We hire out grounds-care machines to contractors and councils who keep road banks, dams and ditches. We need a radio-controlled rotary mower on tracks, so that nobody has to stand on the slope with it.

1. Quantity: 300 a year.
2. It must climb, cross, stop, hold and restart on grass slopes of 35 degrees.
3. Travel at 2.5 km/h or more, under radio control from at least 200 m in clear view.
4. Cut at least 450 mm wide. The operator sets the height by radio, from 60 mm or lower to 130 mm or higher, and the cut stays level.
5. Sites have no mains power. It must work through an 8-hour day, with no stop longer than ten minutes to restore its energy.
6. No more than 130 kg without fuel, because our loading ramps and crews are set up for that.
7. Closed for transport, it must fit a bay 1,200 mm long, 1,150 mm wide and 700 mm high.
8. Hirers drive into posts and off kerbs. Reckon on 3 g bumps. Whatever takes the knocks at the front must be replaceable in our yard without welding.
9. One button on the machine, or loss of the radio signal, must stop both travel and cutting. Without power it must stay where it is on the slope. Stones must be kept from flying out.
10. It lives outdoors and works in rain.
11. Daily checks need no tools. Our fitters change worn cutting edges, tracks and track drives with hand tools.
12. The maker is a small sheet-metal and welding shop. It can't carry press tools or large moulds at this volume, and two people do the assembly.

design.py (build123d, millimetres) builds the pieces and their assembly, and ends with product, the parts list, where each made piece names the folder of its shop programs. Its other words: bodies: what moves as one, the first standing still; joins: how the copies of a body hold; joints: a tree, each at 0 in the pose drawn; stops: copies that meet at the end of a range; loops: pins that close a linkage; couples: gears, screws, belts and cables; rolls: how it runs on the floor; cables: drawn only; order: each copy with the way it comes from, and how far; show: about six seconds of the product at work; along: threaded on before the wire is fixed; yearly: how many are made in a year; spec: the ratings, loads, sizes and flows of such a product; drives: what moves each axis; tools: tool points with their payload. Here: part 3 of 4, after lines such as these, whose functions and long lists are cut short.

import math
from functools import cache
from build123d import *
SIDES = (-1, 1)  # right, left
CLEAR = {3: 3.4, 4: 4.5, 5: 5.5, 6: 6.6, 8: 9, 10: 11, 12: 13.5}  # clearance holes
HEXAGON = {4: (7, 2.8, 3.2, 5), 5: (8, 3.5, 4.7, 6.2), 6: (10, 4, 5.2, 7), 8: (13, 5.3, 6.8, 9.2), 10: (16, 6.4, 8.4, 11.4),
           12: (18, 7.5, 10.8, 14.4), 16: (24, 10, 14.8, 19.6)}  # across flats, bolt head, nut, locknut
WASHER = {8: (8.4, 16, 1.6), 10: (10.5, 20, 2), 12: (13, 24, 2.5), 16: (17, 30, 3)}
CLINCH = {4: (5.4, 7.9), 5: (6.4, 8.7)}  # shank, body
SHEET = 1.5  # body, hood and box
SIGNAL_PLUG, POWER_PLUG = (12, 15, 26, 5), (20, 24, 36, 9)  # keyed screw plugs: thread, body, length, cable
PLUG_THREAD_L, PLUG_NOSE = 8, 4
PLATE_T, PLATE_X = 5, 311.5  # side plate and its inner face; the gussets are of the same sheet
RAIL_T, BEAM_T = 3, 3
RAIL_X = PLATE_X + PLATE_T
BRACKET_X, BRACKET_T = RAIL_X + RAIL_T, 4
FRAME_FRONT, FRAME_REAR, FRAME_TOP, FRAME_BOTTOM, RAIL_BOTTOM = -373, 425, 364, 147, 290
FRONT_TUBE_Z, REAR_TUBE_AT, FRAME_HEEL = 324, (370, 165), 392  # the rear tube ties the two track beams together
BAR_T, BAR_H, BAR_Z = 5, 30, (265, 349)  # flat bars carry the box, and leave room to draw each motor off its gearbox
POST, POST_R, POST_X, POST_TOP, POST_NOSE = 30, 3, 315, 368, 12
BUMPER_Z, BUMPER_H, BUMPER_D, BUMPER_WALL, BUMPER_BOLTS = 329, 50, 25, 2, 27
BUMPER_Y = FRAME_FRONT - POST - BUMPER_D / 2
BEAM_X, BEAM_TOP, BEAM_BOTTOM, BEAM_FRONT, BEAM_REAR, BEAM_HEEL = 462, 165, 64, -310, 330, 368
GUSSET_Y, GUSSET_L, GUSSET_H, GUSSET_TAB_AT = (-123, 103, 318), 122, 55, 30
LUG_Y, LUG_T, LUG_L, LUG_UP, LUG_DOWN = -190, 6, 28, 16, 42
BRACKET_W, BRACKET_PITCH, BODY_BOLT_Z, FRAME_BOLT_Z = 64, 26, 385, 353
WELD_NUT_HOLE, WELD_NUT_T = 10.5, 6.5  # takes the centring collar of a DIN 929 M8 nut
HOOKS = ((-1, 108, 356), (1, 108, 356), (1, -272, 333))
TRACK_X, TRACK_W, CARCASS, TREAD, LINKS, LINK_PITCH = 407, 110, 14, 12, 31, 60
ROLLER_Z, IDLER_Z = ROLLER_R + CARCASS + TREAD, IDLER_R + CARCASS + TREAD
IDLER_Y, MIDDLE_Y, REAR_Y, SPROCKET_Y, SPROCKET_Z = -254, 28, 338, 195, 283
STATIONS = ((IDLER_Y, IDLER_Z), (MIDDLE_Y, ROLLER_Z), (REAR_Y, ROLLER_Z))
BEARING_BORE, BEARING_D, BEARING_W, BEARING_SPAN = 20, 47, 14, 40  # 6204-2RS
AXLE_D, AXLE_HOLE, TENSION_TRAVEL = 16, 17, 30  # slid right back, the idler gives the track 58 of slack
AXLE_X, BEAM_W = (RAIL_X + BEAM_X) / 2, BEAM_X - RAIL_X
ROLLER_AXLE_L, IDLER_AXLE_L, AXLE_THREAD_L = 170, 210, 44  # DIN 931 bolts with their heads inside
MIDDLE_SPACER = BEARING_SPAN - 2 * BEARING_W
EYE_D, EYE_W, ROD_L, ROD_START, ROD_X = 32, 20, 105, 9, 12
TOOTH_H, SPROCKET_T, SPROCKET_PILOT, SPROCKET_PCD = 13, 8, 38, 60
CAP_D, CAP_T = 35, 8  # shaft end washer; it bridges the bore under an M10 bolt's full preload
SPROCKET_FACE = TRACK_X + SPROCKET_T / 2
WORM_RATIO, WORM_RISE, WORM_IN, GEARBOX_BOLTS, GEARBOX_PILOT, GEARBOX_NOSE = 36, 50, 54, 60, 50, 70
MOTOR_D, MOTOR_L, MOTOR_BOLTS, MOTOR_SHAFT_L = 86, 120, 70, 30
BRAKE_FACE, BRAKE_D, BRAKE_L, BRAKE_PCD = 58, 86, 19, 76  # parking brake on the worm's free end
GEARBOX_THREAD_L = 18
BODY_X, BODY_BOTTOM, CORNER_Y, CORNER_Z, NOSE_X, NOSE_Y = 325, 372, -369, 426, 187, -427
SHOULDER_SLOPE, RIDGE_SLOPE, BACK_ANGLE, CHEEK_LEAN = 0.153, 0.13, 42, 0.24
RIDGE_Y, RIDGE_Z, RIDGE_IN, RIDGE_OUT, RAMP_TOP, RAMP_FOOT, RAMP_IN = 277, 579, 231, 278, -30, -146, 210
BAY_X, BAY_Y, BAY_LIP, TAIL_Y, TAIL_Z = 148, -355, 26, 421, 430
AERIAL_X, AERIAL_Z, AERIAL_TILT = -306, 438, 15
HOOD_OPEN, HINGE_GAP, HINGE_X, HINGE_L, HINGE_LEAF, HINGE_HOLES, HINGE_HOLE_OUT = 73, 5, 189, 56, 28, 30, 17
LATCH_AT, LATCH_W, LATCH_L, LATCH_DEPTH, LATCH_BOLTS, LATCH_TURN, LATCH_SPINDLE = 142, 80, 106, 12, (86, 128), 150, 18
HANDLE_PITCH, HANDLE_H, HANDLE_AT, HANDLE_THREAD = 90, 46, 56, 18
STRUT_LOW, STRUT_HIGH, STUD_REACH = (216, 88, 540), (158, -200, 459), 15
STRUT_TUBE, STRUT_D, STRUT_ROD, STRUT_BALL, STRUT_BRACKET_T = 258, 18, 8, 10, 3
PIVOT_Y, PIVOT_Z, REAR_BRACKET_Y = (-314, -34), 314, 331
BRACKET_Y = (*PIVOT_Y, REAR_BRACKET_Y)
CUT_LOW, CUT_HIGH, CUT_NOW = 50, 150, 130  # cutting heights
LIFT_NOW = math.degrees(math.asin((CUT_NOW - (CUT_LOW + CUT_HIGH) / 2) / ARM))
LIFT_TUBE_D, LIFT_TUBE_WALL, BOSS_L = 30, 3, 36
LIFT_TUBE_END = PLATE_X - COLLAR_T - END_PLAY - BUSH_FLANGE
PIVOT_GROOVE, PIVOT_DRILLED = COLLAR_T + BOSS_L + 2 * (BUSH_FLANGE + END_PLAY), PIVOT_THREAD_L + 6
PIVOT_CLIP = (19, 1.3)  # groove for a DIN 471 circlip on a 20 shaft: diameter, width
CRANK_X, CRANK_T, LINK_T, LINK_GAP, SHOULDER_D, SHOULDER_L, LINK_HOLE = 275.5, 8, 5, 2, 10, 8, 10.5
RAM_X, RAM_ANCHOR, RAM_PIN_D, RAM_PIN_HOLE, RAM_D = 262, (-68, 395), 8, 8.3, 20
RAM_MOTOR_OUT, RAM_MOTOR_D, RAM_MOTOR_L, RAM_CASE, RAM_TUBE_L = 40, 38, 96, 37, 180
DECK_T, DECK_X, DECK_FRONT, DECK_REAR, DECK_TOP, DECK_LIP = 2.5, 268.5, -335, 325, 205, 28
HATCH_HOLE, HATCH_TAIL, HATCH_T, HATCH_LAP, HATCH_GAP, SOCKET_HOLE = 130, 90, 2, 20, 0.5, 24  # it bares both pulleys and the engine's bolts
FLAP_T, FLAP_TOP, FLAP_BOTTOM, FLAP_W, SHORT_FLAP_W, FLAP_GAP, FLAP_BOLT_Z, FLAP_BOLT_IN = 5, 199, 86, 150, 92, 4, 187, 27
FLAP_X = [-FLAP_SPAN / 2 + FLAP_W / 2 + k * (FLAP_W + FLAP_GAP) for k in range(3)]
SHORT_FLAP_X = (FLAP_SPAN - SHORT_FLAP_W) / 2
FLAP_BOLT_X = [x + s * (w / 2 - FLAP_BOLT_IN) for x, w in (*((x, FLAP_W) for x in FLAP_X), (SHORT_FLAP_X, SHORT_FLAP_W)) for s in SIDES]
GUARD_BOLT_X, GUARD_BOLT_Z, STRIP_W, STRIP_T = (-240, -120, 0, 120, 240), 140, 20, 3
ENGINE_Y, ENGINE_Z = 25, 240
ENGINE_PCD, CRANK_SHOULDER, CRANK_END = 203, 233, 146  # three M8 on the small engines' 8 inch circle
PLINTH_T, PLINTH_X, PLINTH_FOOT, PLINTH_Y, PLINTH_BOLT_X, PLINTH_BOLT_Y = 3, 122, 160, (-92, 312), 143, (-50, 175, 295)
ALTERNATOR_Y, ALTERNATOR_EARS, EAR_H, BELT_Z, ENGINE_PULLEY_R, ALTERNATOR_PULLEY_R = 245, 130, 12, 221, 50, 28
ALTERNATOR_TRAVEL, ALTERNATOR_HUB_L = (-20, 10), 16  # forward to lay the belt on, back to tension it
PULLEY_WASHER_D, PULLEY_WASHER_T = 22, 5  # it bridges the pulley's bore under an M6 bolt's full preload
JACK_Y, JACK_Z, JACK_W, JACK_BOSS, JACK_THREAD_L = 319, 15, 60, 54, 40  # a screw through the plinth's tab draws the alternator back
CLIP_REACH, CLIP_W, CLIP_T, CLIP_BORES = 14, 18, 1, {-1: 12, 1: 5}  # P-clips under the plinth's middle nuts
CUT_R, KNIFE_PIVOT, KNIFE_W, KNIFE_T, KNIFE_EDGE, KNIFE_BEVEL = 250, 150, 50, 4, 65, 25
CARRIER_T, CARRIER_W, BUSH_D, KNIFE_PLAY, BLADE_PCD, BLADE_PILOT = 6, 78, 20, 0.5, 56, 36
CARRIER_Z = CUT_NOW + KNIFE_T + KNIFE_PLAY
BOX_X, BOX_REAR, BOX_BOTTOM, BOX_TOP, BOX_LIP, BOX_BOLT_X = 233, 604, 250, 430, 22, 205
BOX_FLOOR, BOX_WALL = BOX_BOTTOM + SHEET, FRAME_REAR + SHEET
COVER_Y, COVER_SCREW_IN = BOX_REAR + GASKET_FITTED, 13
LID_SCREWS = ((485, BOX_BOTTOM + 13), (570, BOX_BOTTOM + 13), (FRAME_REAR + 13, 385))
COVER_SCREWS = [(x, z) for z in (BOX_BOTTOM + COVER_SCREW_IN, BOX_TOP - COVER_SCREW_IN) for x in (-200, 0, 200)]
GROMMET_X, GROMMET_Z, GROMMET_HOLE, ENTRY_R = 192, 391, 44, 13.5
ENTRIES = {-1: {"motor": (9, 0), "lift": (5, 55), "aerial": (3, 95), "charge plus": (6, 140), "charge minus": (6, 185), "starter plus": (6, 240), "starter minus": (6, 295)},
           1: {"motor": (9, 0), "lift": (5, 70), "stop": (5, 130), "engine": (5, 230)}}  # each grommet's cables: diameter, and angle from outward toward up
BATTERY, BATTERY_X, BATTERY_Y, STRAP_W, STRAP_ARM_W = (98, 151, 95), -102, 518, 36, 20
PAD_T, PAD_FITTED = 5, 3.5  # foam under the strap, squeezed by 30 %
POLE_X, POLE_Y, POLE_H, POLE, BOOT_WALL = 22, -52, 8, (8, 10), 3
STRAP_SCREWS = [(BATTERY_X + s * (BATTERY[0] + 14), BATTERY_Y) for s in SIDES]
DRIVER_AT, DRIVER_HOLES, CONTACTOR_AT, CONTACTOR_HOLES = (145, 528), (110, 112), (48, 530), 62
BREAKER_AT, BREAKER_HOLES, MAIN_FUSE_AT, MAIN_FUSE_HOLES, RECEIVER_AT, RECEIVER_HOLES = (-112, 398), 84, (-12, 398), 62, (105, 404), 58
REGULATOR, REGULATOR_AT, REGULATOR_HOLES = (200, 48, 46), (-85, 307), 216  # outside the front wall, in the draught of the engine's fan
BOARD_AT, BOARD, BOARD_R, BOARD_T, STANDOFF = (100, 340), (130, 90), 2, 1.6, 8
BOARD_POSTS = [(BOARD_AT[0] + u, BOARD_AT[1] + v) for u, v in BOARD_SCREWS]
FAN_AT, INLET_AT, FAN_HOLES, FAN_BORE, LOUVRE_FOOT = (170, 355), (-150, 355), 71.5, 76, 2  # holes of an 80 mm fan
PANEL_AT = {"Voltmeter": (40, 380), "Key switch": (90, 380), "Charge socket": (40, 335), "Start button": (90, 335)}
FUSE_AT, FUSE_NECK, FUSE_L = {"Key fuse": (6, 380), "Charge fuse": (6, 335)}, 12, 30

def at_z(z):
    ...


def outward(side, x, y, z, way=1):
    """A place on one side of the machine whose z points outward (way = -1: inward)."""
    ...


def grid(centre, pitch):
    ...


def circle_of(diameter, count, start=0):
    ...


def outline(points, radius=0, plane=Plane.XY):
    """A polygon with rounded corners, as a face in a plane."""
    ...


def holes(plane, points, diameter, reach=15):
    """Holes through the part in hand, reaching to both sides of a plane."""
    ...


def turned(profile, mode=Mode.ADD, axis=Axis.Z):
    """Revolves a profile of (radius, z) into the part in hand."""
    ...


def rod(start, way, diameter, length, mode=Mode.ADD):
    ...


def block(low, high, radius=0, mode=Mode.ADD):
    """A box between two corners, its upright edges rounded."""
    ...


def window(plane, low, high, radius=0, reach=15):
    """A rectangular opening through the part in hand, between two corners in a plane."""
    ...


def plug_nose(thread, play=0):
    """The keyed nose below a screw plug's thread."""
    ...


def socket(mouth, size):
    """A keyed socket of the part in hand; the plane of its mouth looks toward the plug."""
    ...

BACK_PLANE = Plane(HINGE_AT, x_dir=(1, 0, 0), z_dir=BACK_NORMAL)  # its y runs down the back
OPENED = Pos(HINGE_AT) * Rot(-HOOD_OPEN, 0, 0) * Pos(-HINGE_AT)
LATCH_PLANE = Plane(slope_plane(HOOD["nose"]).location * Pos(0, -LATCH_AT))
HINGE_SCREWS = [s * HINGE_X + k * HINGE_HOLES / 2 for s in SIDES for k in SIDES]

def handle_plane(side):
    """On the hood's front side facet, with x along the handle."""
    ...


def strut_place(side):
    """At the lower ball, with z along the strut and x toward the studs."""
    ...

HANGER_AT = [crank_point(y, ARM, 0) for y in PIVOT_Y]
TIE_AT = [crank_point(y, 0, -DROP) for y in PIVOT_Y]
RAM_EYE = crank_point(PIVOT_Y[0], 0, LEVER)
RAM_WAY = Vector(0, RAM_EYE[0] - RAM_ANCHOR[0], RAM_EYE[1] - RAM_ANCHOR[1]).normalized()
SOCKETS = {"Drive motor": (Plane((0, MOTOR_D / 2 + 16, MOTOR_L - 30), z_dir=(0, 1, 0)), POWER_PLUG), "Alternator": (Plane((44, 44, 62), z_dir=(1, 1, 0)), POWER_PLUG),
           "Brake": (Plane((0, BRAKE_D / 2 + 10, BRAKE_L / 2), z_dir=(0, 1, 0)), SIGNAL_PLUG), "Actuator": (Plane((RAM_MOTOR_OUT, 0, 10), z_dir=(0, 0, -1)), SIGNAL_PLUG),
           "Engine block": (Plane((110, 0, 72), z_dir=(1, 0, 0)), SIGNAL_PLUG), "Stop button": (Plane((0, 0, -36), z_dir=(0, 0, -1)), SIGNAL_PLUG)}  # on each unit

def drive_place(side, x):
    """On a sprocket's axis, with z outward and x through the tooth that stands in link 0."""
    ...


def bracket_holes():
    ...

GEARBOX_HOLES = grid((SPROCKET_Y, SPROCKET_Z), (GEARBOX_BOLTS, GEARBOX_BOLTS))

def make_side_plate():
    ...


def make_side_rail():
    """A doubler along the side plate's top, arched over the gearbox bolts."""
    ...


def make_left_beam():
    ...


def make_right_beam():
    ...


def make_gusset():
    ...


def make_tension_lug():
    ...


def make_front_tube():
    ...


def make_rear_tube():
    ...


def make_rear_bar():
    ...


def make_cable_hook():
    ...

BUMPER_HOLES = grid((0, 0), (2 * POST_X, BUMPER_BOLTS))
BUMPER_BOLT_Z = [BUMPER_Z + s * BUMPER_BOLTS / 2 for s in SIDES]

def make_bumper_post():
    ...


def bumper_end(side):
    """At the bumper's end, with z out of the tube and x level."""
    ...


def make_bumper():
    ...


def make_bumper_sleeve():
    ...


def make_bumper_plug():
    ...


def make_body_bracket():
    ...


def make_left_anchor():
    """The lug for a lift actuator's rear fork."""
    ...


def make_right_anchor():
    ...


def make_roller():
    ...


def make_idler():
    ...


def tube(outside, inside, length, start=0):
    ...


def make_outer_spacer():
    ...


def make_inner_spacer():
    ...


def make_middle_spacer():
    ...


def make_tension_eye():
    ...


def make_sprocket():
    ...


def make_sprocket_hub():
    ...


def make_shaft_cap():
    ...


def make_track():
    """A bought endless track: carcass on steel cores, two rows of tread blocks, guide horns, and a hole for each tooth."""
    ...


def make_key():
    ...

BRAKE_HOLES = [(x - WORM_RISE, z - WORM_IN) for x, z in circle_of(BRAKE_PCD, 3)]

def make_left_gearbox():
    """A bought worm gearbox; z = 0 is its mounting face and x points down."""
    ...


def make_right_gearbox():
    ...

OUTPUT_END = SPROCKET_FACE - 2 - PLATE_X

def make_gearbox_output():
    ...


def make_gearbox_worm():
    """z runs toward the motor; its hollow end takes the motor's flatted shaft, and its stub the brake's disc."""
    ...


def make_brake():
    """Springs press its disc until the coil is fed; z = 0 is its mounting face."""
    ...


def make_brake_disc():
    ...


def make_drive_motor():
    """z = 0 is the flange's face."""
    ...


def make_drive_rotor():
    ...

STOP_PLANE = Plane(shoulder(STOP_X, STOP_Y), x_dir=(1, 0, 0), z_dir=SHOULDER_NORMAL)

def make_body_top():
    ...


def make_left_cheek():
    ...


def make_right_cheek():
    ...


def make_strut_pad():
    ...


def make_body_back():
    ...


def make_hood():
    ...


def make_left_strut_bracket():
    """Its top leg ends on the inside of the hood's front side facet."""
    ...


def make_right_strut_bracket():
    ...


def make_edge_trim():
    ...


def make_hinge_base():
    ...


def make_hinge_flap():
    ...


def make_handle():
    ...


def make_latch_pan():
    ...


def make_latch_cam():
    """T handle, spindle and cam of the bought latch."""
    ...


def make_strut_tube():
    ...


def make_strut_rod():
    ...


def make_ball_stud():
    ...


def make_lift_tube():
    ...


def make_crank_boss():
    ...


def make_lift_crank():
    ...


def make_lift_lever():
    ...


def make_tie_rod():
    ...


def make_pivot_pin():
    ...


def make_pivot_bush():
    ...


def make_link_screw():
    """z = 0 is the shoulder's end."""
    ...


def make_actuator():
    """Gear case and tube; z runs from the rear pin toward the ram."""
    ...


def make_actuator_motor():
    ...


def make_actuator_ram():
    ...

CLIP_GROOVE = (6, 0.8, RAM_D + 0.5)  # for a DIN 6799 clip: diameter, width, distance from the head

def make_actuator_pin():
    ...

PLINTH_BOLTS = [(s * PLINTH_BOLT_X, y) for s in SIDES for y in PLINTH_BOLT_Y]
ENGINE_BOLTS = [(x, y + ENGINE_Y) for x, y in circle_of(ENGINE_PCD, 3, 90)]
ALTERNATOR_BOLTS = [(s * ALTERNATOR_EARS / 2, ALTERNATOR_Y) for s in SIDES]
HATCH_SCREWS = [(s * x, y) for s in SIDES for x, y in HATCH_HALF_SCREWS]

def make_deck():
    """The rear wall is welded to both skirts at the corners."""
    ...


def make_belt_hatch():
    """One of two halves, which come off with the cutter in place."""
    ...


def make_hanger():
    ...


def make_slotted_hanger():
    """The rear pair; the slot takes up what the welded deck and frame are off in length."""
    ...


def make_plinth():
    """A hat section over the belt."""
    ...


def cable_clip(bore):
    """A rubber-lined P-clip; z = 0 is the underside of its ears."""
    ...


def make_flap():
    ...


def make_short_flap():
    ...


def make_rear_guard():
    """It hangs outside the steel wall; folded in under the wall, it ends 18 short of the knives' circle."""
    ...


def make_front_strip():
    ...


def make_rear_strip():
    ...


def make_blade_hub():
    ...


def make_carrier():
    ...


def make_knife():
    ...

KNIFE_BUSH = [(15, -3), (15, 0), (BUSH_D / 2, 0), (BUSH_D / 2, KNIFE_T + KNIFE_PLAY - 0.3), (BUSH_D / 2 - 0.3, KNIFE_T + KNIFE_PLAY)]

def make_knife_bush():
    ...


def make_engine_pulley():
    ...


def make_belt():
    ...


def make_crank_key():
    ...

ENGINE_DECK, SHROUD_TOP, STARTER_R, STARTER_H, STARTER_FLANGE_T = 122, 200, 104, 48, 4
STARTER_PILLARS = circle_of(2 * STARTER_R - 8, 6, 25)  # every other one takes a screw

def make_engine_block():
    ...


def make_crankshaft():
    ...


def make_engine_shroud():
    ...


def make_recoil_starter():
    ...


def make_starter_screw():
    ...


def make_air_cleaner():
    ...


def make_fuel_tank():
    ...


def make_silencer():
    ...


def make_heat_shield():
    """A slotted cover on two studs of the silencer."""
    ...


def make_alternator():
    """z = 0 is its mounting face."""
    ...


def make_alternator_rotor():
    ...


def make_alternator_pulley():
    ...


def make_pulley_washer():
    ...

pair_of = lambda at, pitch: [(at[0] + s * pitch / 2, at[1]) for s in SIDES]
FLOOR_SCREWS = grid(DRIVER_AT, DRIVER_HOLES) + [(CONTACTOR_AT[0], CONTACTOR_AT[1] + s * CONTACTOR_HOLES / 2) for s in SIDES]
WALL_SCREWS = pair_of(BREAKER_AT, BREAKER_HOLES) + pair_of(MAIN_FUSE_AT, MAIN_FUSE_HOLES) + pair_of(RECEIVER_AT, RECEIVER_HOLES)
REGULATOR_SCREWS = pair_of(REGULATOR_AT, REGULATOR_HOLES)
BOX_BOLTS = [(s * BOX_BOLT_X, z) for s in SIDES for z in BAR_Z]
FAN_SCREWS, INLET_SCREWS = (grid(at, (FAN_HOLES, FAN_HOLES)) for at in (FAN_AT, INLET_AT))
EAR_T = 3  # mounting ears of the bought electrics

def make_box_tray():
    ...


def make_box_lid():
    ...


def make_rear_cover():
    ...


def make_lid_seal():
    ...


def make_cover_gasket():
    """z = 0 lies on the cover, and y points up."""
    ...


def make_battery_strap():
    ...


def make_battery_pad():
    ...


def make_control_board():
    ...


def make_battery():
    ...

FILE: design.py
def make_pole_boot():
    """It is stretched 0.2 a side over its pole; z = 0 is the pole's top."""
    x, y = (size / 2 - 0.2 for size in POLE)
    with BuildPart() as p:
        block((-x - BOOT_WALL, -y - BOOT_WALL, -POLE_H), (x + BOOT_WALL, y + BOOT_WALL, BOOT_WALL), BOOT_WALL)
        block((-x, -y, -POLE_H), (x, y, 0), mode=Mode.SUBTRACT)
        holes(Plane.XY, [(0, 0)], 6, BOOT_WALL)
    return p.part


def eared(size, screws, ears):
    """A bought module on z = 0, with a flange for its screws."""
    with BuildPart() as p:
        block((-ears[0] / 2, -ears[1] / 2, 0), (ears[0] / 2, ears[1] / 2, EAR_T), 3)
        block((-size[0] / 2, -size[1] / 2, EAR_T), (size[0] / 2, size[1] / 2, size[2]), 2)
        holes(Plane.XY, screws, CLEAR[4], EAR_T)
    return p.part


def make_motor_driver():
    with BuildPart() as p:
        add(eared((126, 98, 24), grid((0, 0), DRIVER_HOLES), (128, 124)))
        for k in range(8):
            block((-60, -18 + 8 * k, 24), (60, -15 + 8 * k, 42))
        block((-58, -46, 24), (58, -30, 38))  # terminal strip
    return p.part


def make_contactor():
    with BuildPart() as p:
        add(eared((40, 46, 52), [(0, s * CONTACTOR_HOLES / 2) for s in SIDES], (40, 74)))
        for s in SIDES:
            rod((0, s * 13, 52), (0, 0, 1), 8, 12)
    return p.part


def make_breaker():
    with BuildPart() as p:
        add(eared((68, 44, 30), pair_of((0, 0), BREAKER_HOLES), (96, 44)))
        block((-10, -6, 30), (10, 6, 40), 2)
        for s in SIDES:
            rod((s * 24, 0, 30), (0, 0, 1), 6, 10)
    return p.part


def make_regulator():
    """Potted, with 0.1 m2 of fins."""
    length, width, height = REGULATOR
    with BuildPart() as p:
        add(eared((length, width, 14), pair_of((0, 0), REGULATOR_HOLES), (REGULATOR_HOLES + 14, width)))
        with BuildSketch(at_z(14)):
            with GridLocations(7, 0, 28, 1):
                Rectangle(2, width)
        extrude(amount=height - 14)
    return p.part


def make_regulator_fuse():
    with BuildPart() as p:
        add(eared((48, 26, 20), pair_of((0, 0), MAIN_FUSE_HOLES), (74, 26)))
        for s in SIDES:
            rod((s * 15, 0, 20), (0, 0, 1), 6, 10)
    return p.part


def make_receiver():
    return eared((44, 26, 16), pair_of((0, 0), RECEIVER_HOLES), (70, 26))


def make_fan():
    with BuildPart() as p:
        block((-40, -40, 0), (40, 40, 25), 5)
        add(tube(FAN_BORE, 34, 25), mode=Mode.SUBTRACT)
        for k in range(7):
            add(Rot(0, 0, 360 * k / 7) * Pos(0, 0, 12.5) * Rot(40, 0, 0) * Solid.make_box(27, 18, 1.2, Plane((12, -9, -0.6))))
        holes(Plane.XY, grid((0, 0), (FAN_HOLES, FAN_HOLES)), CLEAR[4], 25)
    return p.part


def make_louvre():
    """A bought cover whose slats shed rain; y points down."""
    half, window, depth, corners = 42, 31, 10, grid((0, 0), (FAN_HOLES, FAN_HOLES))
    with BuildPart() as p:
        block((-half, -half, 0), (half, half, depth), 5)
        block((-window, -FAN_BORE / 2, 0), (window, FAN_BORE / 2, depth), mode=Mode.SUBTRACT)
        for y in range(-half, window, 8):
            extrude(outline([(y, 0), (y + 2, 0), (y + 2 + depth, depth), (y + depth, depth)], plane=Plane.YZ), amount=window, both=True)
        holes(at_z(depth), corners, 9, depth - LOUVRE_FOOT)
        holes(Plane.XY, corners, CLEAR[4])
    return p.part


def panel_device(head):
    """A 22 mm panel device: its head stands on z = 0, its threaded neck and contacts lie below."""
    with BuildPart() as p:
        turned([(0, -36), (9.5, -36), (9.5, -14), (11, -14), (11, 0), *head])
    return p.part


def make_stop_button():
    with BuildPart() as p:
        add(panel_device([(15, 0), (15, 8), (9, 8), (9, 15), (20, 15), (20, 21), (17, 24), (9, 26), (0, 26.5)]))
        socket(*SOCKETS["Stop button"])
    return p.part


def make_key_switch():
    with BuildPart() as p:
        add(panel_device([(14.5, 0), (14.5, 5), (10, 7), (0, 7)]))
        block((-1, -8, 7), (1, 8, 16))
    return p.part


def make_start_button():
    return panel_device([(14.5, 0), (14.5, 7), (11, 7), (11, 9), (0, 9)])


def make_voltmeter():
    return panel_device([(14.5, 0), (14.5, 9), (13.5, 10), (0, 10)])


def make_charge_socket():
    return panel_device([(14.5, 0), (14.5, 3), (10, 3), (10, 10), (7, 10), (7, 2), (0, 2)])


def make_fuse_holder():
    neck = FUSE_NECK / 2
    with BuildPart() as p:
        turned([(0, -FUSE_L), (5, -FUSE_L), (5, -10), (neck, -10), (neck, 0), (8, 0), (8, 4), (6.5, 4), (6.5, 11), (0, 11)])
    return p.part


def make_aerial():
    """A bulkhead elbow with a stub that points to -x."""
    way = Vector(-math.cos(math.radians(AERIAL_TILT)), -math.sin(math.radians(AERIAL_TILT)), 0)
    with BuildPart() as p:
        turned([(0, -10), (3, -10), (3, 0), (5, 0), (5, 30), (0, 30)])
        turned([(0, 0), (4, 0), (4, 22), (7.5, 22), (12.5, 53), (11.5, 59), (7, 63), (0, 64)], axis=Axis((0, 0, 24), way))
    return p.part


def screw_plug(size):
    """z = 0 meets the socket's mouth; its gland grips the cable, whose cores run on to the contacts in its nose."""
    thread, body, length, lead = size
    with BuildPart() as p:
        turned([(0, 0), (body / 2, 0), (body / 2, 0.6 * length), (0.4 * body, 0.7 * length), (0.32 * body, length), (0, length)])
        shank(thread, PLUG_THREAD_L)
        add(plug_nose(thread))
        holes(Plane.XY, [(0, 0)], lead, length)
    return p.part


def entry(side, name):
    """A cable's place in its grommet: outward, upward."""
    return circle_of(2 * ENTRY_R, 1, ENTRIES[side][name][1])[0]


def grommet(side):
    """Each cable is laid in through a slit, with its plugs on; the wall then shuts the slits, and the grommet grips."""
    r = GROMMET_HOLE / 2
    with BuildPart() as p:
        turned([(0, -2.5), (r + 3, -2.5), (r + 3, 0), (r, 0), (r, SHEET), (r + 3, SHEET), (r + 3, SHEET + 2.5), (0, SHEET + 2.5)])
        for name, (diameter, _) in ENTRIES[side].items():
            out, up = entry(side, name)
            holes(Plane.XY, [(side * out, -up)], diameter)
            window(Plane((0, 0, 0), x_dir=(side * out, -up, 0), z_dir=(0, 0, 1)), (ENTRY_R, -0.05), (GROMMET_HOLE, 0.05))
    return p.part


def make_right_grommet():
    return grommet(-1)


def make_left_grommet():
    return grommet(1)


# ---------------------------------------------------------------- standard parts

def hexagon(flats, height, both_ends=True):
    with BuildPart() as p:
        with BuildSketch():
            RegularPolygon(flats / 2, 6, major_radius=False)
        extrude(amount=height)
        cut = flats * 0.06
        turned([(0, 0), (flats / 2, 0), (flats * 0.58, cut), (flats * 0.58, height - cut), (flats / 2, height), (0, height)], Mode.INTERSECT)
    return p.part


def shank(d, length):
    turned([(0, -length), (d / 2 - 0.5, -length), (d / 2, 0.5 - length), (d / 2, 0), (0, 0)])


@cache
def bolt(d, length):
    with BuildPart() as p:
        add(hexagon(*HEXAGON[d][:2]))
        shank(d, length)
    return p.part


@cache
def button_screw(d, length):
    r, h = {3: (2.85, 1.65), 4: (3.8, 2.2), 5: (4.75, 2.75), 6: (5.25, 3.3)}[d]
    with BuildPart() as p:
        turned([(0, 0), (r, 0), (r, 0.15 * h), (0.9 * r, 0.4 * h), (0.4 * r, h), (0, h)])
        shank(d, length)
        with BuildSketch(at_z(h)):
            RegularPolygon(0.3 * d, 6, major_radius=False)
        extrude(amount=-0.6 * h, mode=Mode.SUBTRACT)
    return p.part


@cache
def nut(d, flats=None, height=None):
    with BuildPart() as p:
        add(hexagon(flats or HEXAGON[d][0], height or HEXAGON[d][2]))
        holes(Plane.XY, [(0, 0)], d, 30)
    return p.part


@cache
def locknut(d):
    flats, _, height, top = HEXAGON[d]
    with BuildPart() as p:
        add(nut(d))
        turned([(d / 2, height), (flats * 0.47, height), (flats * 0.4, top), (d / 2, top)])
    return p.part


@cache
def washer(d):
    return tube(WASHER[d][1], WASHER[d][0], WASHER[d][2])


@cache
def clinch_nut(d):
    with BuildPart() as p:
        turned([(d / 2, -0.9), (CLINCH[d][0] / 2, -0.9), (CLINCH[d][0] / 2, 0), (CLINCH[d][1] / 2, 0), (CLINCH[d][1] / 2, 2), (d / 2, 2)])
    return p.part


def make_weld_nut():
    with BuildPart() as p:
        add([nut(8, 14, WELD_NUT_T), tube(WELD_NUT_HOLE - 0.1, 8, 0.9, -0.9)])
    return p.part


def make_alternator_bolt():
    with BuildPart() as p:
        turned([(0, 0), (9, 0), (9, 0.8), (7, 2.6), (3.5, 3.8), (0, 4)])
        block((-4, -4, -2.7), (4, 4, 0))
        shank(8, 30)
    return p.part


def circlip(outside, inside, thickness, gap):
    with BuildPart() as p:
        add(tube(outside, inside, thickness))
        block((0, -gap / 2, 0), (outside, gap / 2, thickness), mode=Mode.SUBTRACT)
    return p.part


def make_tension_rod():
    with BuildPart() as p:
        shank(10, ROD_L)
    return p.part


# ---------------------------------------------------------------- places

WHEELS = [(s, y, z) for s in SIDES for y, z in STATIONS]
BEARINGS = [(k, outward(s, TRACK_X + k * MIDDLE_SPACER / 2, y, z, k)) for s, y, z in WHEELS for k in SIDES]

BEAM_FACES = [(s, x, way) for s in SIDES for x, way in ((RAIL_X, -1), (BEAM_X, 1))]
axle_end = lambda s, y, z, way: outward(s, AXLE_X + way * (BEAM_W / 2 + EYE_W * (y == IDLER_Y)), y, z, way)
FRONT, REAR = Rot(90, 0, 0), Rot(-90, 0, 0)  # z toward the front, toward the rear
UNDER = Rot(180, 0, 0)
ENGINE = Pos(0, ENGINE_Y, ENGINE_Z)
ALTERNATOR = Pos(0, ALTERNATOR_Y, ENGINE_Z)
HINGES = [BACK_PLANE.location * Pos(s * HINGE_X, 0) for s in SIDES]
LATCH = OPENED * LATCH_PLANE.location
SPINDLE = LATCH * Pos(0, -LATCH_SPINDLE)
worm_place = lambda s, y=0: Pos(s * (PLATE_X - WORM_IN), SPROCKET_Y + y, SPROCKET_Z + WORM_RISE) * REAR * Rot(0, 0, 180)
brake_place = lambda s: Pos(s * (PLATE_X - WORM_IN), SPROCKET_Y - BRAKE_FACE, SPROCKET_Z + WORM_RISE) * FRONT
crank_place = lambda s, x, y: Pos(s * x, y, PIVOT_Z) * Rot(LIFT_NOW, 0, 0)
ram_place = lambda s: Location(Plane((s * RAM_X, *RAM_ANCHOR), x_dir=(s, 0, 0), z_dir=RAM_WAY))
on_wall = lambda x, z, out=0: Pos(x, BOX_WALL + out, z) * REAR
before_wall = lambda x, z, out=0: Pos(x, FRAME_REAR - out, z) * FRONT
on_cover = lambda x, z, out=0: Pos(x, COVER_Y + SHEET + out, z) * REAR
clip_place = lambda s: Pos(s * PLINTH_BOLT_X, PLINTH_BOLT_Y[1], DECK_TOP + PLINTH_T) * Rot(0, 0, 90 - 90 * s)
pole = lambda battery, sign: (BATTERY_X + battery * BATTERY[0] / 2 + sign * POLE_X, BATTERY_Y + POLE_Y, BOX_FLOOR + BATTERY[2] + POLE_H)
PLUGS = {name: [place * SOCKETS[unit][0].location for place in places] for name, unit, places in (
    ("Motor plug", "Drive motor", [worm_place(s, GEARBOX_NOSE) for s in SIDES]), ("Brake plug", "Brake", [brake_place(s) for s in SIDES]),
    ("Actuator plug", "Actuator", [ram_place(s) for s in SIDES]), ("Alternator plug", "Alternator", [ALTERNATOR]), ("Engine plug", "Engine block", [ENGINE]),
    ("Stop plug", "Stop button", [STOP_PLANE.location]))}

if __name__ == "__main__":
    side_plate, side_rail, gusset, lug, rear_bar, post = make_side_plate(), make_side_rail(), make_gusset(), make_tension_lug(), make_rear_bar(), make_bumper_post()
    plug, bracket, roller, idler, roller_axle, idler_axle = make_bumper_plug(), make_body_bracket(), make_roller(), make_idler(), bolt(AXLE_D, ROLLER_AXLE_L), bolt(AXLE_D, IDLER_AXLE_L)
    outer_spacer, inner_spacer, middle_spacer, eye, tension_rod = make_outer_spacer(), make_inner_spacer(), make_middle_spacer(), make_tension_eye(), make_tension_rod()
    inner_ring, outer_ring, weld_nut, hatch = tube(28.6, BEARING_BORE, BEARING_W), tube(BEARING_D, 29.2, BEARING_W), make_weld_nut(), make_belt_hatch()
    sprocket, sprocket_hub, cap, key, track = make_sprocket(), make_sprocket_hub(), make_shaft_cap(), make_key(), make_track()
    output, worm, motor, rotor = make_gearbox_output(), make_gearbox_worm(), make_drive_motor(), make_drive_rotor()
    hinge_base, hinge_flap, handle, strut_tube, strut_rod, stud = make_hinge_base(), make_hinge_flap(), make_handle(), make_strut_tube(), make_strut_rod(), make_ball_stud()
    boss, crank, lever, tie_rod, pivot_pin, bush = make_crank_boss(), make_lift_crank(), make_lift_lever(), make_tie_rod(), make_pivot_pin(), make_pivot_bush()
    link_screw, actuator, ram, actuator_pin, hanger, flap = make_link_screw(), make_actuator(), make_actuator_ram(), make_actuator_pin(), make_hanger(), make_flap()
    pivot_clip, pin_clip, standoff = circlip(26, PIVOT_CLIP[0], 1.2, 4), circlip(12, CLIP_GROOVE[0], 0.7, 5.2), tube(4.2, 3, STANDOFF)
    sleeve, boot, hook, ram_motor, slotted_hanger = make_bumper_sleeve(), make_pole_boot(), make_cable_hook(), make_actuator_motor(), make_slotted_hanger()
    brake, brake_disc, strut_pad, fuse_holder, louvre = make_brake(), make_brake_disc(), make_strut_pad(), make_fuse_holder(), make_louvre()
    knife, knife_bush, battery, panel_nut = make_knife(), make_knife_bush(), make_battery(), nut(22, 27, 5)
    starter_screw, alternator_bolt, power_plug, signal_plug = make_starter_screw(), make_alternator_bolt(), screw_plug(POWER_PLUG), screw_plug(SIGNAL_PLUG)
    assembly = Compound(children=[
        *[Pos(s * (PLATE_X + PLATE_T / 2), 0, 0) * side_plate for s in SIDES],  # Side plate
        *[Pos(s * (RAIL_X + RAIL_T / 2), 0, 0) * side_rail for s in SIDES],  # Side rail
        Pos(0, *REAR_TUBE_AT) * make_rear_tube(),  # Rear tube-1
        *[Pos(0, FRAME_REAR, z) * rear_bar for z in BAR_Z],  # Rear bar
        Pos(0, FRAME_FRONT - POST / 2, FRONT_TUBE_Z) * make_front_tube(),  # Front tube-1
        *[Pos(s * POST_X, FRAME_FRONT - POST / 2, 0) * post for s in SIDES],  # Bumper post
        Pos() * make_right_beam(),  # Right beam-1
        Pos() * make_left_beam(),  # Left beam-1
        *[Pos(s * RAIL_X, y, BEAM_TOP) * Rot(0, 0, 90 - 90 * s) * gusset for s in SIDES for y in GUSSET_Y],  # Gusset
        *[Pos(s * x, LUG_Y, IDLER_Z) * Rot(0, 0, 90 - 90 * s * way) * lug for s, x, way in BEAM_FACES],  # Tension lug
        Pos() * make_right_anchor(),  # Right anchor-1
        Pos() * make_left_anchor(),  # Left anchor-1
        *[Pos(s * PLATE_X, y, z) * Rot(0, 0, 90 + 90 * s) * hook for s, y, z in HOOKS],  # Cable hook
        Pos(0, BUMPER_Y, BUMPER_Z) * make_bumper(),  # Bumper-1
        *[Pos(x, BUMPER_Y + BUMPER_D / 2, BUMPER_Z + z) * FRONT * sleeve for x, z in BUMPER_HOLES],  # Bumper sleeve
        *[Pos(0, BUMPER_Y, BUMPER_Z) * bumper_end(s).location * plug for s in SIDES],  # Bumper plug
        *[Pos(s * POST_X, BUMPER_Y - BUMPER_D / 2, z) * FRONT * washer(10) for s in SIDES for z in BUMPER_BOLT_Z],  # Bumper washer
        *[Pos(s * POST_X, BUMPER_Y - BUMPER_D / 2 - WASHER[10][2], z) * FRONT * bolt(10, 45) for s in SIDES for z in BUMPER_BOLT_Z],  # Bumper bolt
        *[Pos(s * (BRACKET_X + BRACKET_T / 2), y, 0) * bracket for s in SIDES for y in BRACKET_Y],  # Body bracket
        *[outward(s, BRACKET_X + BRACKET_T, y, z) * bolt(8, 25) for s in SIDES for y, z in bracket_holes()],  # Bracket bolt
        *[outward(s, PLATE_X, y, z, -1) * Rot(0, 0, 30) * locknut(8) for s in SIDES for y, z in bracket_holes()],  # Bracket nut
        *[outward(s, TRACK_X, y, z) * idler for s, y, z in WHEELS if y == IDLER_Y],  # Idler
        *[outward(s, TRACK_X, y, z) * roller for s, y, z in WHEELS if y != IDLER_Y],  # Roller
        *[place * outer_ring for _, place in BEARINGS],  # Bearing outer ring
        *[place * inner_ring for _, place in BEARINGS],  # Bearing inner ring
        *[outward(s, TRACK_X - MIDDLE_SPACER / 2, y, z) * middle_spacer for s, y, z in WHEELS],  # Middle spacer
        *[outward(s, TRACK_X - BEARING_SPAN / 2, y, z, -1) * inner_spacer for s, y, z in WHEELS],  # Inner spacer
        *[outward(s, TRACK_X + BEARING_SPAN / 2, y, z) * outer_spacer for s, y, z in WHEELS],  # Outer spacer
        *[axle_end(s, y, z, -1) * idler_axle for s, y, z in WHEELS if y == IDLER_Y],  # Idler axle
        *[axle_end(s, y, z, -1) * roller_axle for s, y, z in WHEELS if y != IDLER_Y],  # Roller axle
        *[axle_end(*at, 1) * washer(16) for at in WHEELS],  # Axle washer
        *[axle_end(*at, 1) * Pos(0, 0, WASHER[16][2]) * locknut(16) for at in WHEELS],  # Axle nut
        *[outward(s, x, IDLER_Y, IDLER_Z, way) * eye for s, x, way in BEAM_FACES],  # Tension eye
        *[Pos(s * (x + way * ROD_X), IDLER_Y + ROD_START + ROD_L, IDLER_Z) * REAR * tension_rod for s, x, way in BEAM_FACES],  # Tension rod
        *[Pos(s * (x + way * ROD_X), LUG_Y + k * LUG_T / 2, IDLER_Z) * Rot(-90 * k, 0, 0) * Rot(0, 0, 30) * nut(10) for s, x, way in BEAM_FACES for k in SIDES],  # Tension nut
        outward(-1, PLATE_X, SPROCKET_Y, SPROCKET_Z) * make_right_gearbox(),  # Right gearbox-1
        outward(1, PLATE_X, SPROCKET_Y, SPROCKET_Z) * make_left_gearbox(),  # Left gearbox-1
        *[drive_place(s, PLATE_X) * output for s in SIDES],  # Gearbox output
        *[worm_place(s) * worm for s in SIDES],  # Gearbox worm
        *[worm_place(s, GEARBOX_NOSE) * motor for s in SIDES],  # Drive motor
        *[worm_place(s, GEARBOX_NOSE) * rotor for s in SIDES],  # Drive rotor
        *[worm_place(s, GEARBOX_NOSE + 8) * Pos(*at) * bolt(6, 16) for s in SIDES for at in grid((0, 0), (MOTOR_BOLTS, MOTOR_BOLTS))],  # Motor bolt
        *[brake_place(s) * brake for s in SIDES],  # Brake
        *[brake_place(s) * brake_disc for s in SIDES],  # Brake disc
        *[brake_place(s) * Pos(*at, BRAKE_L) * button_screw(4, 25) for s in SIDES for at in circle_of(BRAKE_PCD, 3, 270)],  # Brake screw
        *[outward(s, RAIL_X, y, z) * bolt(8, 20) for s in SIDES for y, z in GEARBOX_HOLES],  # Gearbox bolt
        *[drive_place(s, PLATE_X + OUTPUT_END) * key for s in SIDES],  # Sprocket key
        *[drive_place(s, SPROCKET_FACE) * sprocket_hub for s in SIDES],  # Sprocket hub
        *[drive_place(s, SPROCKET_FACE) * sprocket for s in SIDES],  # Sprocket
        *[drive_place(s, SPROCKET_FACE) * Pos(*at) * bolt(8, 16) for s in SIDES for at in circle_of(SPROCKET_PCD, 4, 45)],  # Sprocket bolt
        *[drive_place(s, SPROCKET_FACE) * cap for s in SIDES],  # Shaft cap
        *[drive_place(s, SPROCKET_FACE + CAP_T) * bolt(10, 30) for s in SIDES],  # Shaft bolt
        *[Pos(s * TRACK_X, 0, 0) * track for s in SIDES],  # Track
        crank_place(1, 0, PIVOT_Y[0]) * Rot(0, 90, 0) * make_lift_tube(),  # Lift tube-1
        *[crank_place(s, LIFT_TUBE_END, PIVOT_Y[1]) * Rot(0, -90 * s, 0) * boss for s in SIDES],  # Crank boss
        *[crank_place(s, CRANK_X + CRANK_T / 2, y) * crank for s in SIDES for y in PIVOT_Y],  # Lift crank
        *[crank_place(s, RAM_X, PIVOT_Y[0]) * lever for s in SIDES],  # Lift lever
        *[outward(s, LIFT_TUBE_END - BOSS_L * (way < 0), y, PIVOT_Z, way) * bush for s in SIDES for y, way in ((PIVOT_Y[0], 1), (PIVOT_Y[1], 1), (PIVOT_Y[1], -1))],  # Pivot bush
        *[outward(s, PLATE_X, y, PIVOT_Z, -1) * pivot_pin for s in SIDES for y in PIVOT_Y],  # Pivot pin
        *[outward(s, PLATE_X - PIVOT_GROOVE - 0.05, PIVOT_Y[1], PIVOT_Z, -1) * pivot_clip for s in SIDES],  # Pivot circlip
        *[outward(s, BRACKET_X + BRACKET_T, y, PIVOT_Z) * washer(12) for s in SIDES for y in PIVOT_Y],  # Pivot washer
        *[outward(s, BRACKET_X + BRACKET_T + WASHER[12][2], y, PIVOT_Z) * bolt(12, 30) for s in SIDES for y in PIVOT_Y],  # Pivot bolt
        *[Pos(s * (CRANK_X + CRANK_T + LINK_GAP + 0.5 + LINK_T / 2), *TIE_AT[0]) * tie_rod for s in SIDES],  # Tie rod
        *[outward(s, CRANK_X + CRANK_T, *at) * washer(10) for s in SIDES for at in TIE_AT],  # Tie washer
        *[outward(s, CRANK_X + CRANK_T, *at) * link_screw for s in SIDES for at in TIE_AT],  # Tie screw
        *[outward(s, CRANK_X, *at, -1) * link_screw for s in SIDES for at in HANGER_AT],  # Hanger screw
        *[ram_place(s) * actuator for s in SIDES],  # Actuator
        *[ram_place(s) * Pos(RAM_MOTOR_OUT, 0, RAM_CASE) * ram_motor for s in SIDES],  # Actuator motor
        *[ram_place(s) * ram for s in SIDES],  # Actuator ram
        *[outward(s, RAM_X - RAM_D / 2, *at, -1) * actuator_pin for s in SIDES for at in (RAM_ANCHOR, RAM_EYE)],  # Actuator pin
        *[outward(s, RAM_X - RAM_D / 2 + CLIP_GROOVE[2] + 0.05, *at) * pin_clip for s in SIDES for at in (RAM_ANCHOR, RAM_EYE)],  # Pin clip
        Pos() * make_deck(),  # Deck-1
        *[Pos(s * (DECK_X + LINK_T / 2), *HANGER_AT[0]) * hanger for s in SIDES],  # Hanger
        *[Pos(s * (DECK_X + LINK_T / 2), *HANGER_AT[1]) * slotted_hanger for s in SIDES],  # Slotted hanger
        *[Pos(*at, DECK_TOP) * clinch_nut(5) for at in HATCH_SCREWS],  # Hatch clinch nut
        *[Pos(0, 0, DECK_TOP - DECK_T - HATCH_T / 2) * Rot(0, 90 - 90 * s, 0) * hatch for s in SIDES],  # Belt hatch
        *[Pos(*at, DECK_TOP - DECK_T - HATCH_T) * UNDER * button_screw(5, 8) for at in HATCH_SCREWS],  # Hatch screw
        *[Pos(x, DECK_FRONT + DECK_T + FLAP_T / 2, 0) * flap for x in FLAP_X],  # Flap
        Pos(SHORT_FLAP_X, DECK_FRONT + DECK_T + FLAP_T / 2, 0) * make_short_flap(),  # Short flap-1
        Pos(0, DECK_FRONT + DECK_T + FLAP_T + STRIP_T / 2, 0) * make_front_strip(),  # Front strip-1
        *[Pos(x, DECK_FRONT, FLAP_BOLT_Z) * FRONT * button_screw(6, 20) for x in FLAP_BOLT_X],  # Flap screw
        *[Pos(x, DECK_FRONT + DECK_T + FLAP_T + STRIP_T, FLAP_BOLT_Z) * REAR * locknut(6) for x in FLAP_BOLT_X],  # Flap nut
        Pos(0, DECK_REAR + FLAP_T / 2, 0) * make_rear_guard(),  # Rear guard-1
        Pos(0, DECK_REAR + FLAP_T + STRIP_T / 2, 0) * make_rear_strip(),  # Rear strip-1
        *[Pos(x, DECK_REAR + FLAP_T + STRIP_T, GUARD_BOLT_Z) * REAR * button_screw(6, 20) for x in GUARD_BOLT_X],  # Guard screw
        *[Pos(x, DECK_REAR - DECK_T, GUARD_BOLT_Z) * FRONT * locknut(6) for x in GUARD_BOLT_X],  # Guard nut
        Pos() * make_plinth(),  # Plinth-1
        *[Pos(*at, DECK_TOP - DECK_T) * UNDER * bolt(8, 20) for at in PLINTH_BOLTS],  # Plinth bolt
        clip_place(-1) * cable_clip(CLIP_BORES[-1]),  # Starter clip-1
        clip_place(1) * cable_clip(CLIP_BORES[1]),  # Engine lead clip-1
        *[Pos(x, y, DECK_TOP + PLINTH_T + 2 * CLIP_T * (y == PLINTH_BOLT_Y[1])) * locknut(8) for x, y in PLINTH_BOLTS],  # Plinth nut
        ENGINE * make_engine_block(),  # Engine block-1
        ENGINE * make_crankshaft(),  # Crankshaft-1
        ENGINE * make_engine_shroud(),  # Engine shroud-1
        ENGINE * Pos(0, 0, SHROUD_TOP) * make_recoil_starter(),  # Recoil starter-1
        *[ENGINE * Pos(*at, SHROUD_TOP + STARTER_FLANGE_T) * starter_screw for at in STARTER_PILLARS[::2]],  # Starter screw
        ENGINE * make_air_cleaner(),  # Air cleaner-1
        ENGINE * make_fuel_tank(),  # Fuel tank-1
        ENGINE * make_silencer(),  # Silencer-1
        ENGINE * make_heat_shield(),  # Heat shield-1
        *[Pos(*at, ENGINE_Z - PLINTH_T) * UNDER * bolt(8, 20) for at in ENGINE_BOLTS],  # Engine bolt
        Pos(0, ENGINE_Y, CRANK_END) * make_crank_key(),  # Crank key-1
        Pos(0, ENGINE_Y, CRANK_SHOULDER) * make_engine_pulley(),  # Engine pulley-1
        ALTERNATOR * make_alternator(),  # Alternator-1
        ALTERNATOR * make_alternator_rotor(),  # Alternator rotor-1
        *[Pos(*at, ENGINE_Z - PLINTH_T) * UNDER * alternator_bolt for at in ALTERNATOR_BOLTS],  # Alternator bolt
        *[Pos(*at, ENGINE_Z + EAR_H) * washer(8) for at in ALTERNATOR_BOLTS],  # Alternator washer
        *[Pos(*at, ENGINE_Z + EAR_H + WASHER[8][2]) * locknut(8) for at in ALTERNATOR_BOLTS],  # Alternator nut
        Pos(0, JACK_Y + PLINTH_T, ENGINE_Z + JACK_Z) * REAR * bolt(8, 50),  # Jack screw-1
        Pos(0, ALTERNATOR_Y, CRANK_SHOULDER) * make_alternator_pulley(),  # Alternator pulley-1
        Pos(0, ALTERNATOR_Y, CRANK_SHOULDER - ALTERNATOR_HUB_L) * UNDER * make_pulley_washer(),  # Pulley washer-1
        Pos(0, ALTERNATOR_Y, CRANK_SHOULDER - ALTERNATOR_HUB_L - PULLEY_WASHER_T) * UNDER * bolt(6, 16),  # Pulley bolt-1
        Pos(0, 0, BELT_Z) * make_belt(),  # Belt-1
        Pos(0, ENGINE_Y, CARRIER_Z + 1) * UNDER * make_blade_hub(),  # Blade hub-1
        Pos(0, ENGINE_Y, CARRIER_Z) * make_carrier(),  # Carrier-1
        *[Pos(x, ENGINE_Y + y, CARRIER_Z) * UNDER * bolt(8, 16) for x, y in circle_of(BLADE_PCD, 4, 45)],  # Carrier bolt
        Pos(0, ENGINE_Y, CARRIER_Z + 1) * UNDER * cap,  # Shaft cap-3
        Pos(0, ENGINE_Y, CARRIER_Z + 1 - CAP_T) * UNDER * bolt(10, 40),  # Blade bolt-1
        *[Pos(s * KNIFE_PIVOT, ENGINE_Y, CUT_NOW) * Rot(0, 0, 90 - 90 * s) * knife for s in SIDES],  # Knife
        *[Pos(s * KNIFE_PIVOT, ENGINE_Y, CUT_NOW) * knife_bush for s in SIDES],  # Knife bush
        *[Pos(s * KNIFE_PIVOT, ENGINE_Y, CUT_NOW + KNIFE_BUSH[0][1]) * UNDER * bolt(10, 30) for s in SIDES],  # Knife bolt
        *[Pos(s * KNIFE_PIVOT, ENGINE_Y, CARRIER_Z + CARRIER_T) * locknut(10) for s in SIDES],  # Knife nut
        Pos() * make_box_tray(),  # Box tray-1
        *[on_wall(*at) * bolt(8, 20) for at in BOX_BOLTS],  # Box bolt
        *[before_wall(*at, BAR_T) * locknut(8) for at in BOX_BOLTS],  # Box nut
        *[Pos(*at, BOX_BOTTOM) * UNDER * clinch_nut(4) for at in FLOOR_SCREWS],  # Floor clinch nut
        *[before_wall(*at) * clinch_nut(4) for at in WALL_SCREWS],  # Wall clinch nut
        *[on_wall(*at) * clinch_nut(4) for at in REGULATOR_SCREWS],  # Regulator clinch nut
        *[Pos(*at, BOX_BOTTOM) * UNDER * clinch_nut(5) for at in STRAP_SCREWS],  # Strap clinch nut
        *[outward(s, BOX_X - SHEET, *at, -1) * clinch_nut(5) for s in SIDES for at in LID_SCREWS],  # Lid clinch nut
        *[Pos(x, BOX_REAR - SHEET, z) * FRONT * clinch_nut(5) for x, z in COVER_SCREWS],  # Cover clinch nut
        *[on_wall(*at, -SHEET) * standoff for at in BOARD_POSTS],  # Standoff
        on_wall(-GROMMET_X, GROMMET_Z, -SHEET) * make_right_grommet(),  # Right grommet-1
        on_wall(GROMMET_X, GROMMET_Z, -SHEET) * make_left_grommet(),  # Left grommet-1
        on_wall(*BOARD_AT, STANDOFF - SHEET) * Rot(0, 0, 180) * make_control_board(),  # Control board-1
        *[on_wall(*at, STANDOFF - SHEET + BOARD_T) * button_screw(3, 6) for at in BOARD_POSTS],  # Board screw
        on_wall(*BREAKER_AT) * make_breaker(),  # Breaker-1
        on_wall(*MAIN_FUSE_AT) * make_regulator_fuse(),  # Regulator fuse-1
        before_wall(*REGULATOR_AT) * make_regulator(),  # Regulator-1
        *[before_wall(*at, EAR_T) * button_screw(4, 8) for at in REGULATOR_SCREWS],  # Regulator screw
        on_wall(*RECEIVER_AT) * make_receiver(),  # Receiver-1
        *[on_wall(*at, EAR_T) * button_screw(4, 8) for at in WALL_SCREWS],  # Wall screw
        Pos(*DRIVER_AT, BOX_FLOOR) * make_motor_driver(),  # Motor driver-1
        Pos(*CONTACTOR_AT, BOX_FLOOR) * make_contactor(),  # Contactor-1
        *[Pos(*at, BOX_FLOOR + EAR_T) * button_screw(4, 8) for at in FLOOR_SCREWS],  # Floor screw
        *[Pos(BATTERY_X + s * BATTERY[0] / 2, BATTERY_Y, BOX_FLOOR) * battery for s in SIDES],  # Battery
        *[Pos(pole(k, s)) * boot for k in SIDES for s in SIDES],  # Pole boot
        Pos(BATTERY_X, BATTERY_Y, BOX_FLOOR) * make_battery_strap(),  # Battery strap-1
        Pos(BATTERY_X, BATTERY_Y, BOX_FLOOR + BATTERY[2] + PAD_FITTED) * make_battery_pad(),  # Battery pad-1
        *[Pos(*at, BOX_FLOOR + SHEET) * button_screw(5, 8) for at in STRAP_SCREWS],  # Strap screw
        Pos() * make_lid_seal(),  # Lid seal-1
        Pos() * make_box_lid(),  # Box lid-1
        *[outward(s, BOX_X + SHEET, *at) * button_screw(5, 8) for s in SIDES for at in LID_SCREWS],  # Lid screw
        Pos(0, COVER_Y, 0) * make_rear_cover(),  # Rear cover-1
        Pos(0, COVER_Y, 0) * FRONT * make_cover_gasket(),  # Cover gasket-1
        *[on_cover(*at) * button_screw(5, 10) for at in COVER_SCREWS],  # Cover screw
        on_cover(*FAN_AT, -SHEET - 25) * make_fan(),  # Fan-1
        *[on_cover(*at) * louvre for at in (FAN_AT, INLET_AT)],  # Louvre
        *[on_cover(*at, LOUVRE_FOOT) * button_screw(4, 35) for at in FAN_SCREWS],  # Fan screw
        *[on_cover(*at, -SHEET - 25) * UNDER * locknut(4) for at in FAN_SCREWS],  # Fan nut
        *[on_cover(*at, LOUVRE_FOOT) * button_screw(4, 10) for at in INLET_SCREWS],  # Inlet screw
        *[on_cover(*at, -SHEET) * UNDER * locknut(4) for at in INLET_SCREWS],  # Inlet nut
        on_cover(*PANEL_AT["Voltmeter"]) * make_voltmeter(),  # Voltmeter-1
        on_cover(*PANEL_AT["Key switch"]) * make_key_switch(),  # Key switch-1
        on_cover(*PANEL_AT["Charge socket"]) * make_charge_socket(),  # Charge socket-1
        on_cover(*PANEL_AT["Start button"]) * make_start_button(),  # Start button-1
        *[on_cover(*at, -SHEET) * UNDER * panel_nut for at in PANEL_AT.values()],  # Panel nut
        on_cover(*FUSE_AT["Key fuse"]) * fuse_holder,  # Key fuse-1
        on_cover(*FUSE_AT["Charge fuse"]) * fuse_holder,  # Charge fuse-1
        *[on_cover(*at, -SHEET) * UNDER * nut(FUSE_NECK, 15, 3) for at in FUSE_AT.values()],  # Fuse nut
        Pos() * make_body_top(),  # Body top-1
        Pos() * make_right_cheek(),  # Right cheek-1
        Pos() * make_left_cheek(),  # Left cheek-1
        Pos() * make_body_back(),  # Body back-1
        *[Pos(s * (RIDGE_IN + SHEET), *STRUT_LOW[1:]) * Rot(math.degrees(math.atan(RIDGE_SLOPE)), 0, 0) * Rot(0, 90 * s, 0) * strut_pad for s in SIDES],  # Strut pad
        *[outward(s, BODY_X, y, BODY_BOLT_Z) * bolt(8, 16) for s in SIDES for y, _ in bracket_holes()],  # Body bolt
        *[outward(s, BRACKET_X, y, BODY_BOLT_Z, -1) * Rot(0, 0, 30) * weld_nut for s in SIDES for y, _ in bracket_holes()],  # Weld nut
        STOP_PLANE.location * make_stop_button(),  # Stop button-1
        STOP_PLANE.location * Pos(0, 0, -SHEET) * UNDER * panel_nut,  # Panel nut-5
        Location(Plane((AERIAL_X, TAIL_Y, AERIAL_Z), x_dir=(1, 0, 0), z_dir=(0, 1, 0))) * make_aerial(),  # Aerial-1
        Pos(AERIAL_X, TAIL_Y - SHEET, AERIAL_Z) * FRONT * nut(6, 8, 2),  # Aerial nut-1
        *[place * hinge_base for place in HINGES],  # Hinge base
        *[OPENED * place * hinge_flap for place in HINGES],  # Hinge flap

        *[turn * BACK_PLANE.location * Pos(x, way * HINGE_HOLE_OUT) * button_screw(5, 12) for turn, way in ((Pos(), 1), (OPENED, -1)) for x in HINGE_SCREWS],  # Hinge screw
        *[turn * BACK_PLANE.location * Pos(x, way * HINGE_HOLE_OUT, -SHEET - 2) * UNDER * locknut(5) for turn, way in ((Pos(), 1), (OPENED, -1)) for x in HINGE_SCREWS],  # Hinge nut
        OPENED * make_hood(),  # Hood-1
        OPENED * make_right_strut_bracket(),  # Right strut bracket-1
        OPENED * make_left_strut_bracket(),  # Left strut bracket-1
        OPENED * make_edge_trim(),  # Edge trim-1
        *[OPENED * handle_plane(s).location * handle for s in SIDES],  # Handle
        *[OPENED * handle_plane(s).location * Pos(k * HANDLE_PITCH / 2, 0, -SHEET) * UNDER * button_screw(6, 16) for s in SIDES for k in SIDES],  # Handle screw
        LATCH * make_latch_pan(),  # Latch pan-1
        SPINDLE * make_latch_cam(),  # Latch cam-1
        *[LATCH * Pos(*at, 1.5) * button_screw(4, 10) for at in grid((0, 0), LATCH_BOLTS)],  # Latch screw
        *[LATCH * Pos(*at, -SHEET) * UNDER * locknut(4) for at in grid((0, 0), LATCH_BOLTS)],  # Latch nut
        *[turn * outward(s, x + STUD_REACH, y, z, -1) * stud for turn, (x, y, z) in ((Pos(), STRUT_LOW), (OPENED, STRUT_HIGH)) for s in SIDES],  # Ball stud
        *[turn * outward(s, x + STUD_REACH + t, y, z) * nut(8) for turn, (x, y, z), t in ((Pos(), STRUT_LOW, SHEET + STRUT_BRACKET_T), (OPENED, STRUT_HIGH, STRUT_BRACKET_T)) for s in SIDES],  # Stud nut
        *[strut_place(s) * strut_tube for s in SIDES],  # Strut tube
        *[strut_place(s) * strut_rod for s in SIDES],  # Strut rod
        *[place * power_plug for place in PLUGS["Motor plug"]],  # Motor plug
        *[place * power_plug for place in PLUGS["Alternator plug"]],  # Alternator plug
        *[place * signal_plug for place in PLUGS["Brake plug"]],  # Brake plug
        *[place * signal_plug for place in PLUGS["Actuator plug"]],  # Actuator plug
        *[place * signal_plug for place in PLUGS["Engine plug"]],  # Engine plug
        *[place * signal_plug for place in PLUGS["Stop plug"]],  # Stop plug
    ])


# ---------------------------------------------------------------- the product

def copies(name, first, last=None):
    return [f"{name}-{k}" for k in range(first, (last or first) + 1)]


def of_side(name, count, k):
    """The copies on the right (k = 0) or left (k = 1), where each side has count."""
    return copies(name, k * count + 1, (k + 1) * count)


def ones(*names):
    return [f"{name}-1" for name in names]


def made(name, material, finish, **more):
    return {name: {"folder": name.lower().replace(" ", "_"), "material": material, "finish": finish, **more}}


def bought(name, what, finish=None, **more):
    return {name: {"bought": what, **({"finish": finish} if finish else {}), **more}}


def thread(d, start, end, male=False, pitch=None):
    return {"male": male, "d": d, "pitch": pitch or {4: 0.7, 6: 1, 8: 1.25, 10: 1.5, 12: 1.75, 16: 2}[d], "from": list(start), "to": list(end)}


def put(what, way=None, travel=None, **more):
    return {"put": [what] if isinstance(what, str) else what, **({"from": list(way), "travel": travel} if way else {}), **more}


def group(name, *steps):
    return {"group": name, "steps": list(steps)}


def hinge(name, on, at, axis=(1, 0, 0), moves=None, **more):
    return {"name": name, "type": "hinge", "on": on, "moves": moves or name, "at": list(at), "axis": list(axis), **more}


RED, BLACK, YELLOW, ZINC, PLASTIC, ALLOY = "#e0201a paint", "black paint", "#c8ae5a paint", "zinc steel", "black plastic", "aluminium"
S235, DC01, C45 = "mild steel S235", "steel DC01", "steel C45"
HANDS = (("right", -1, 0), ("left", 1, 1))
UP, DOWN, AHEAD, ASTERN = (0, 0, 1), (0, 0, -1), (0, -1, 0), (0, 1, 0)
WHEEL_NAMES = [(f"{hand} {station}", piece) for hand, _, k in HANDS for station, piece in (("idler", f"Idler-{k + 1}"), ("middle roller", f"Roller-{2 * k + 1}"), ("rear roller", f"Roller-{2 * k + 2}"))]
ENGINE_NAME = "four-stroke petrol motor, 224 cc, vertical shaft, 7 kW as listed, with 24 V starter, tank and silencer"
GEARBOX_NAME, MOTOR_NAME = "worm gearbox size 50, 36:1, 25 mm keyed output", "brushless motor 24 V 600 W 3000 rpm with Hall sensors"
ACTUATOR_NAME, ALTERNATOR_NAME = "linear actuator 24 V 40 W, 750 N, 65 mm stroke, with limit switches", "permanent-magnet alternator 28 V 1200 W"
STRUT_NAME, LATCH_NAME, HINGE_NAME = "gas spring 8/18, 468 mm, 50 N, ball ends", "recessed T-handle cam latch with detent", "steel butt hinge 56 x 56"
BEARING_NAME, BRAKE_NAME = "sealed ball bearing 6204-2RS, 20 x 47 x 14", "spring-applied brake 24 V 16 W, 2.4 N m"
LINK_SCREW_NAME, GROMMET_NAME = f"stepped pivot screw, shoulder {SHOULDER_D} x {SHOULDER_L}, M8 x {CRANK_T}", f"split multi-cable grommet for a {GROMMET_HOLE} mm hole"
ENGINE_PARTS = ones("Engine block", "Engine shroud", "Recoil starter", "Air cleaner", "Fuel tank", "Silencer", "Heat shield") + copies("Starter screw", 1, 3)
PANEL_THREAD = [thread(22, (0, 0, 0), (0, 0, -14), True, 1.5)]
gearbox_threads = lambda s: ([thread(8, (*at, 0), (*at, -GEARBOX_THREAD_L)) for at in grid((0, 0), (GEARBOX_BOLTS, GEARBOX_BOLTS))]
                             + [thread(6, (x, GEARBOX_NOSE, z), (x, GEARBOX_NOSE - 8, z)) for x, z in grid((-s * WORM_RISE, -WORM_IN), (MOTOR_BOLTS, MOTOR_BOLTS))]
                             + [thread(4, (s * x, -BRAKE_FACE, z), (s * x, 9 - BRAKE_FACE, z)) for x, z in BRAKE_HOLES])
axle_thread = lambda length: [thread(AXLE_D, (0, 0, AXLE_THREAD_L - length), (0, 0, -length), True)]
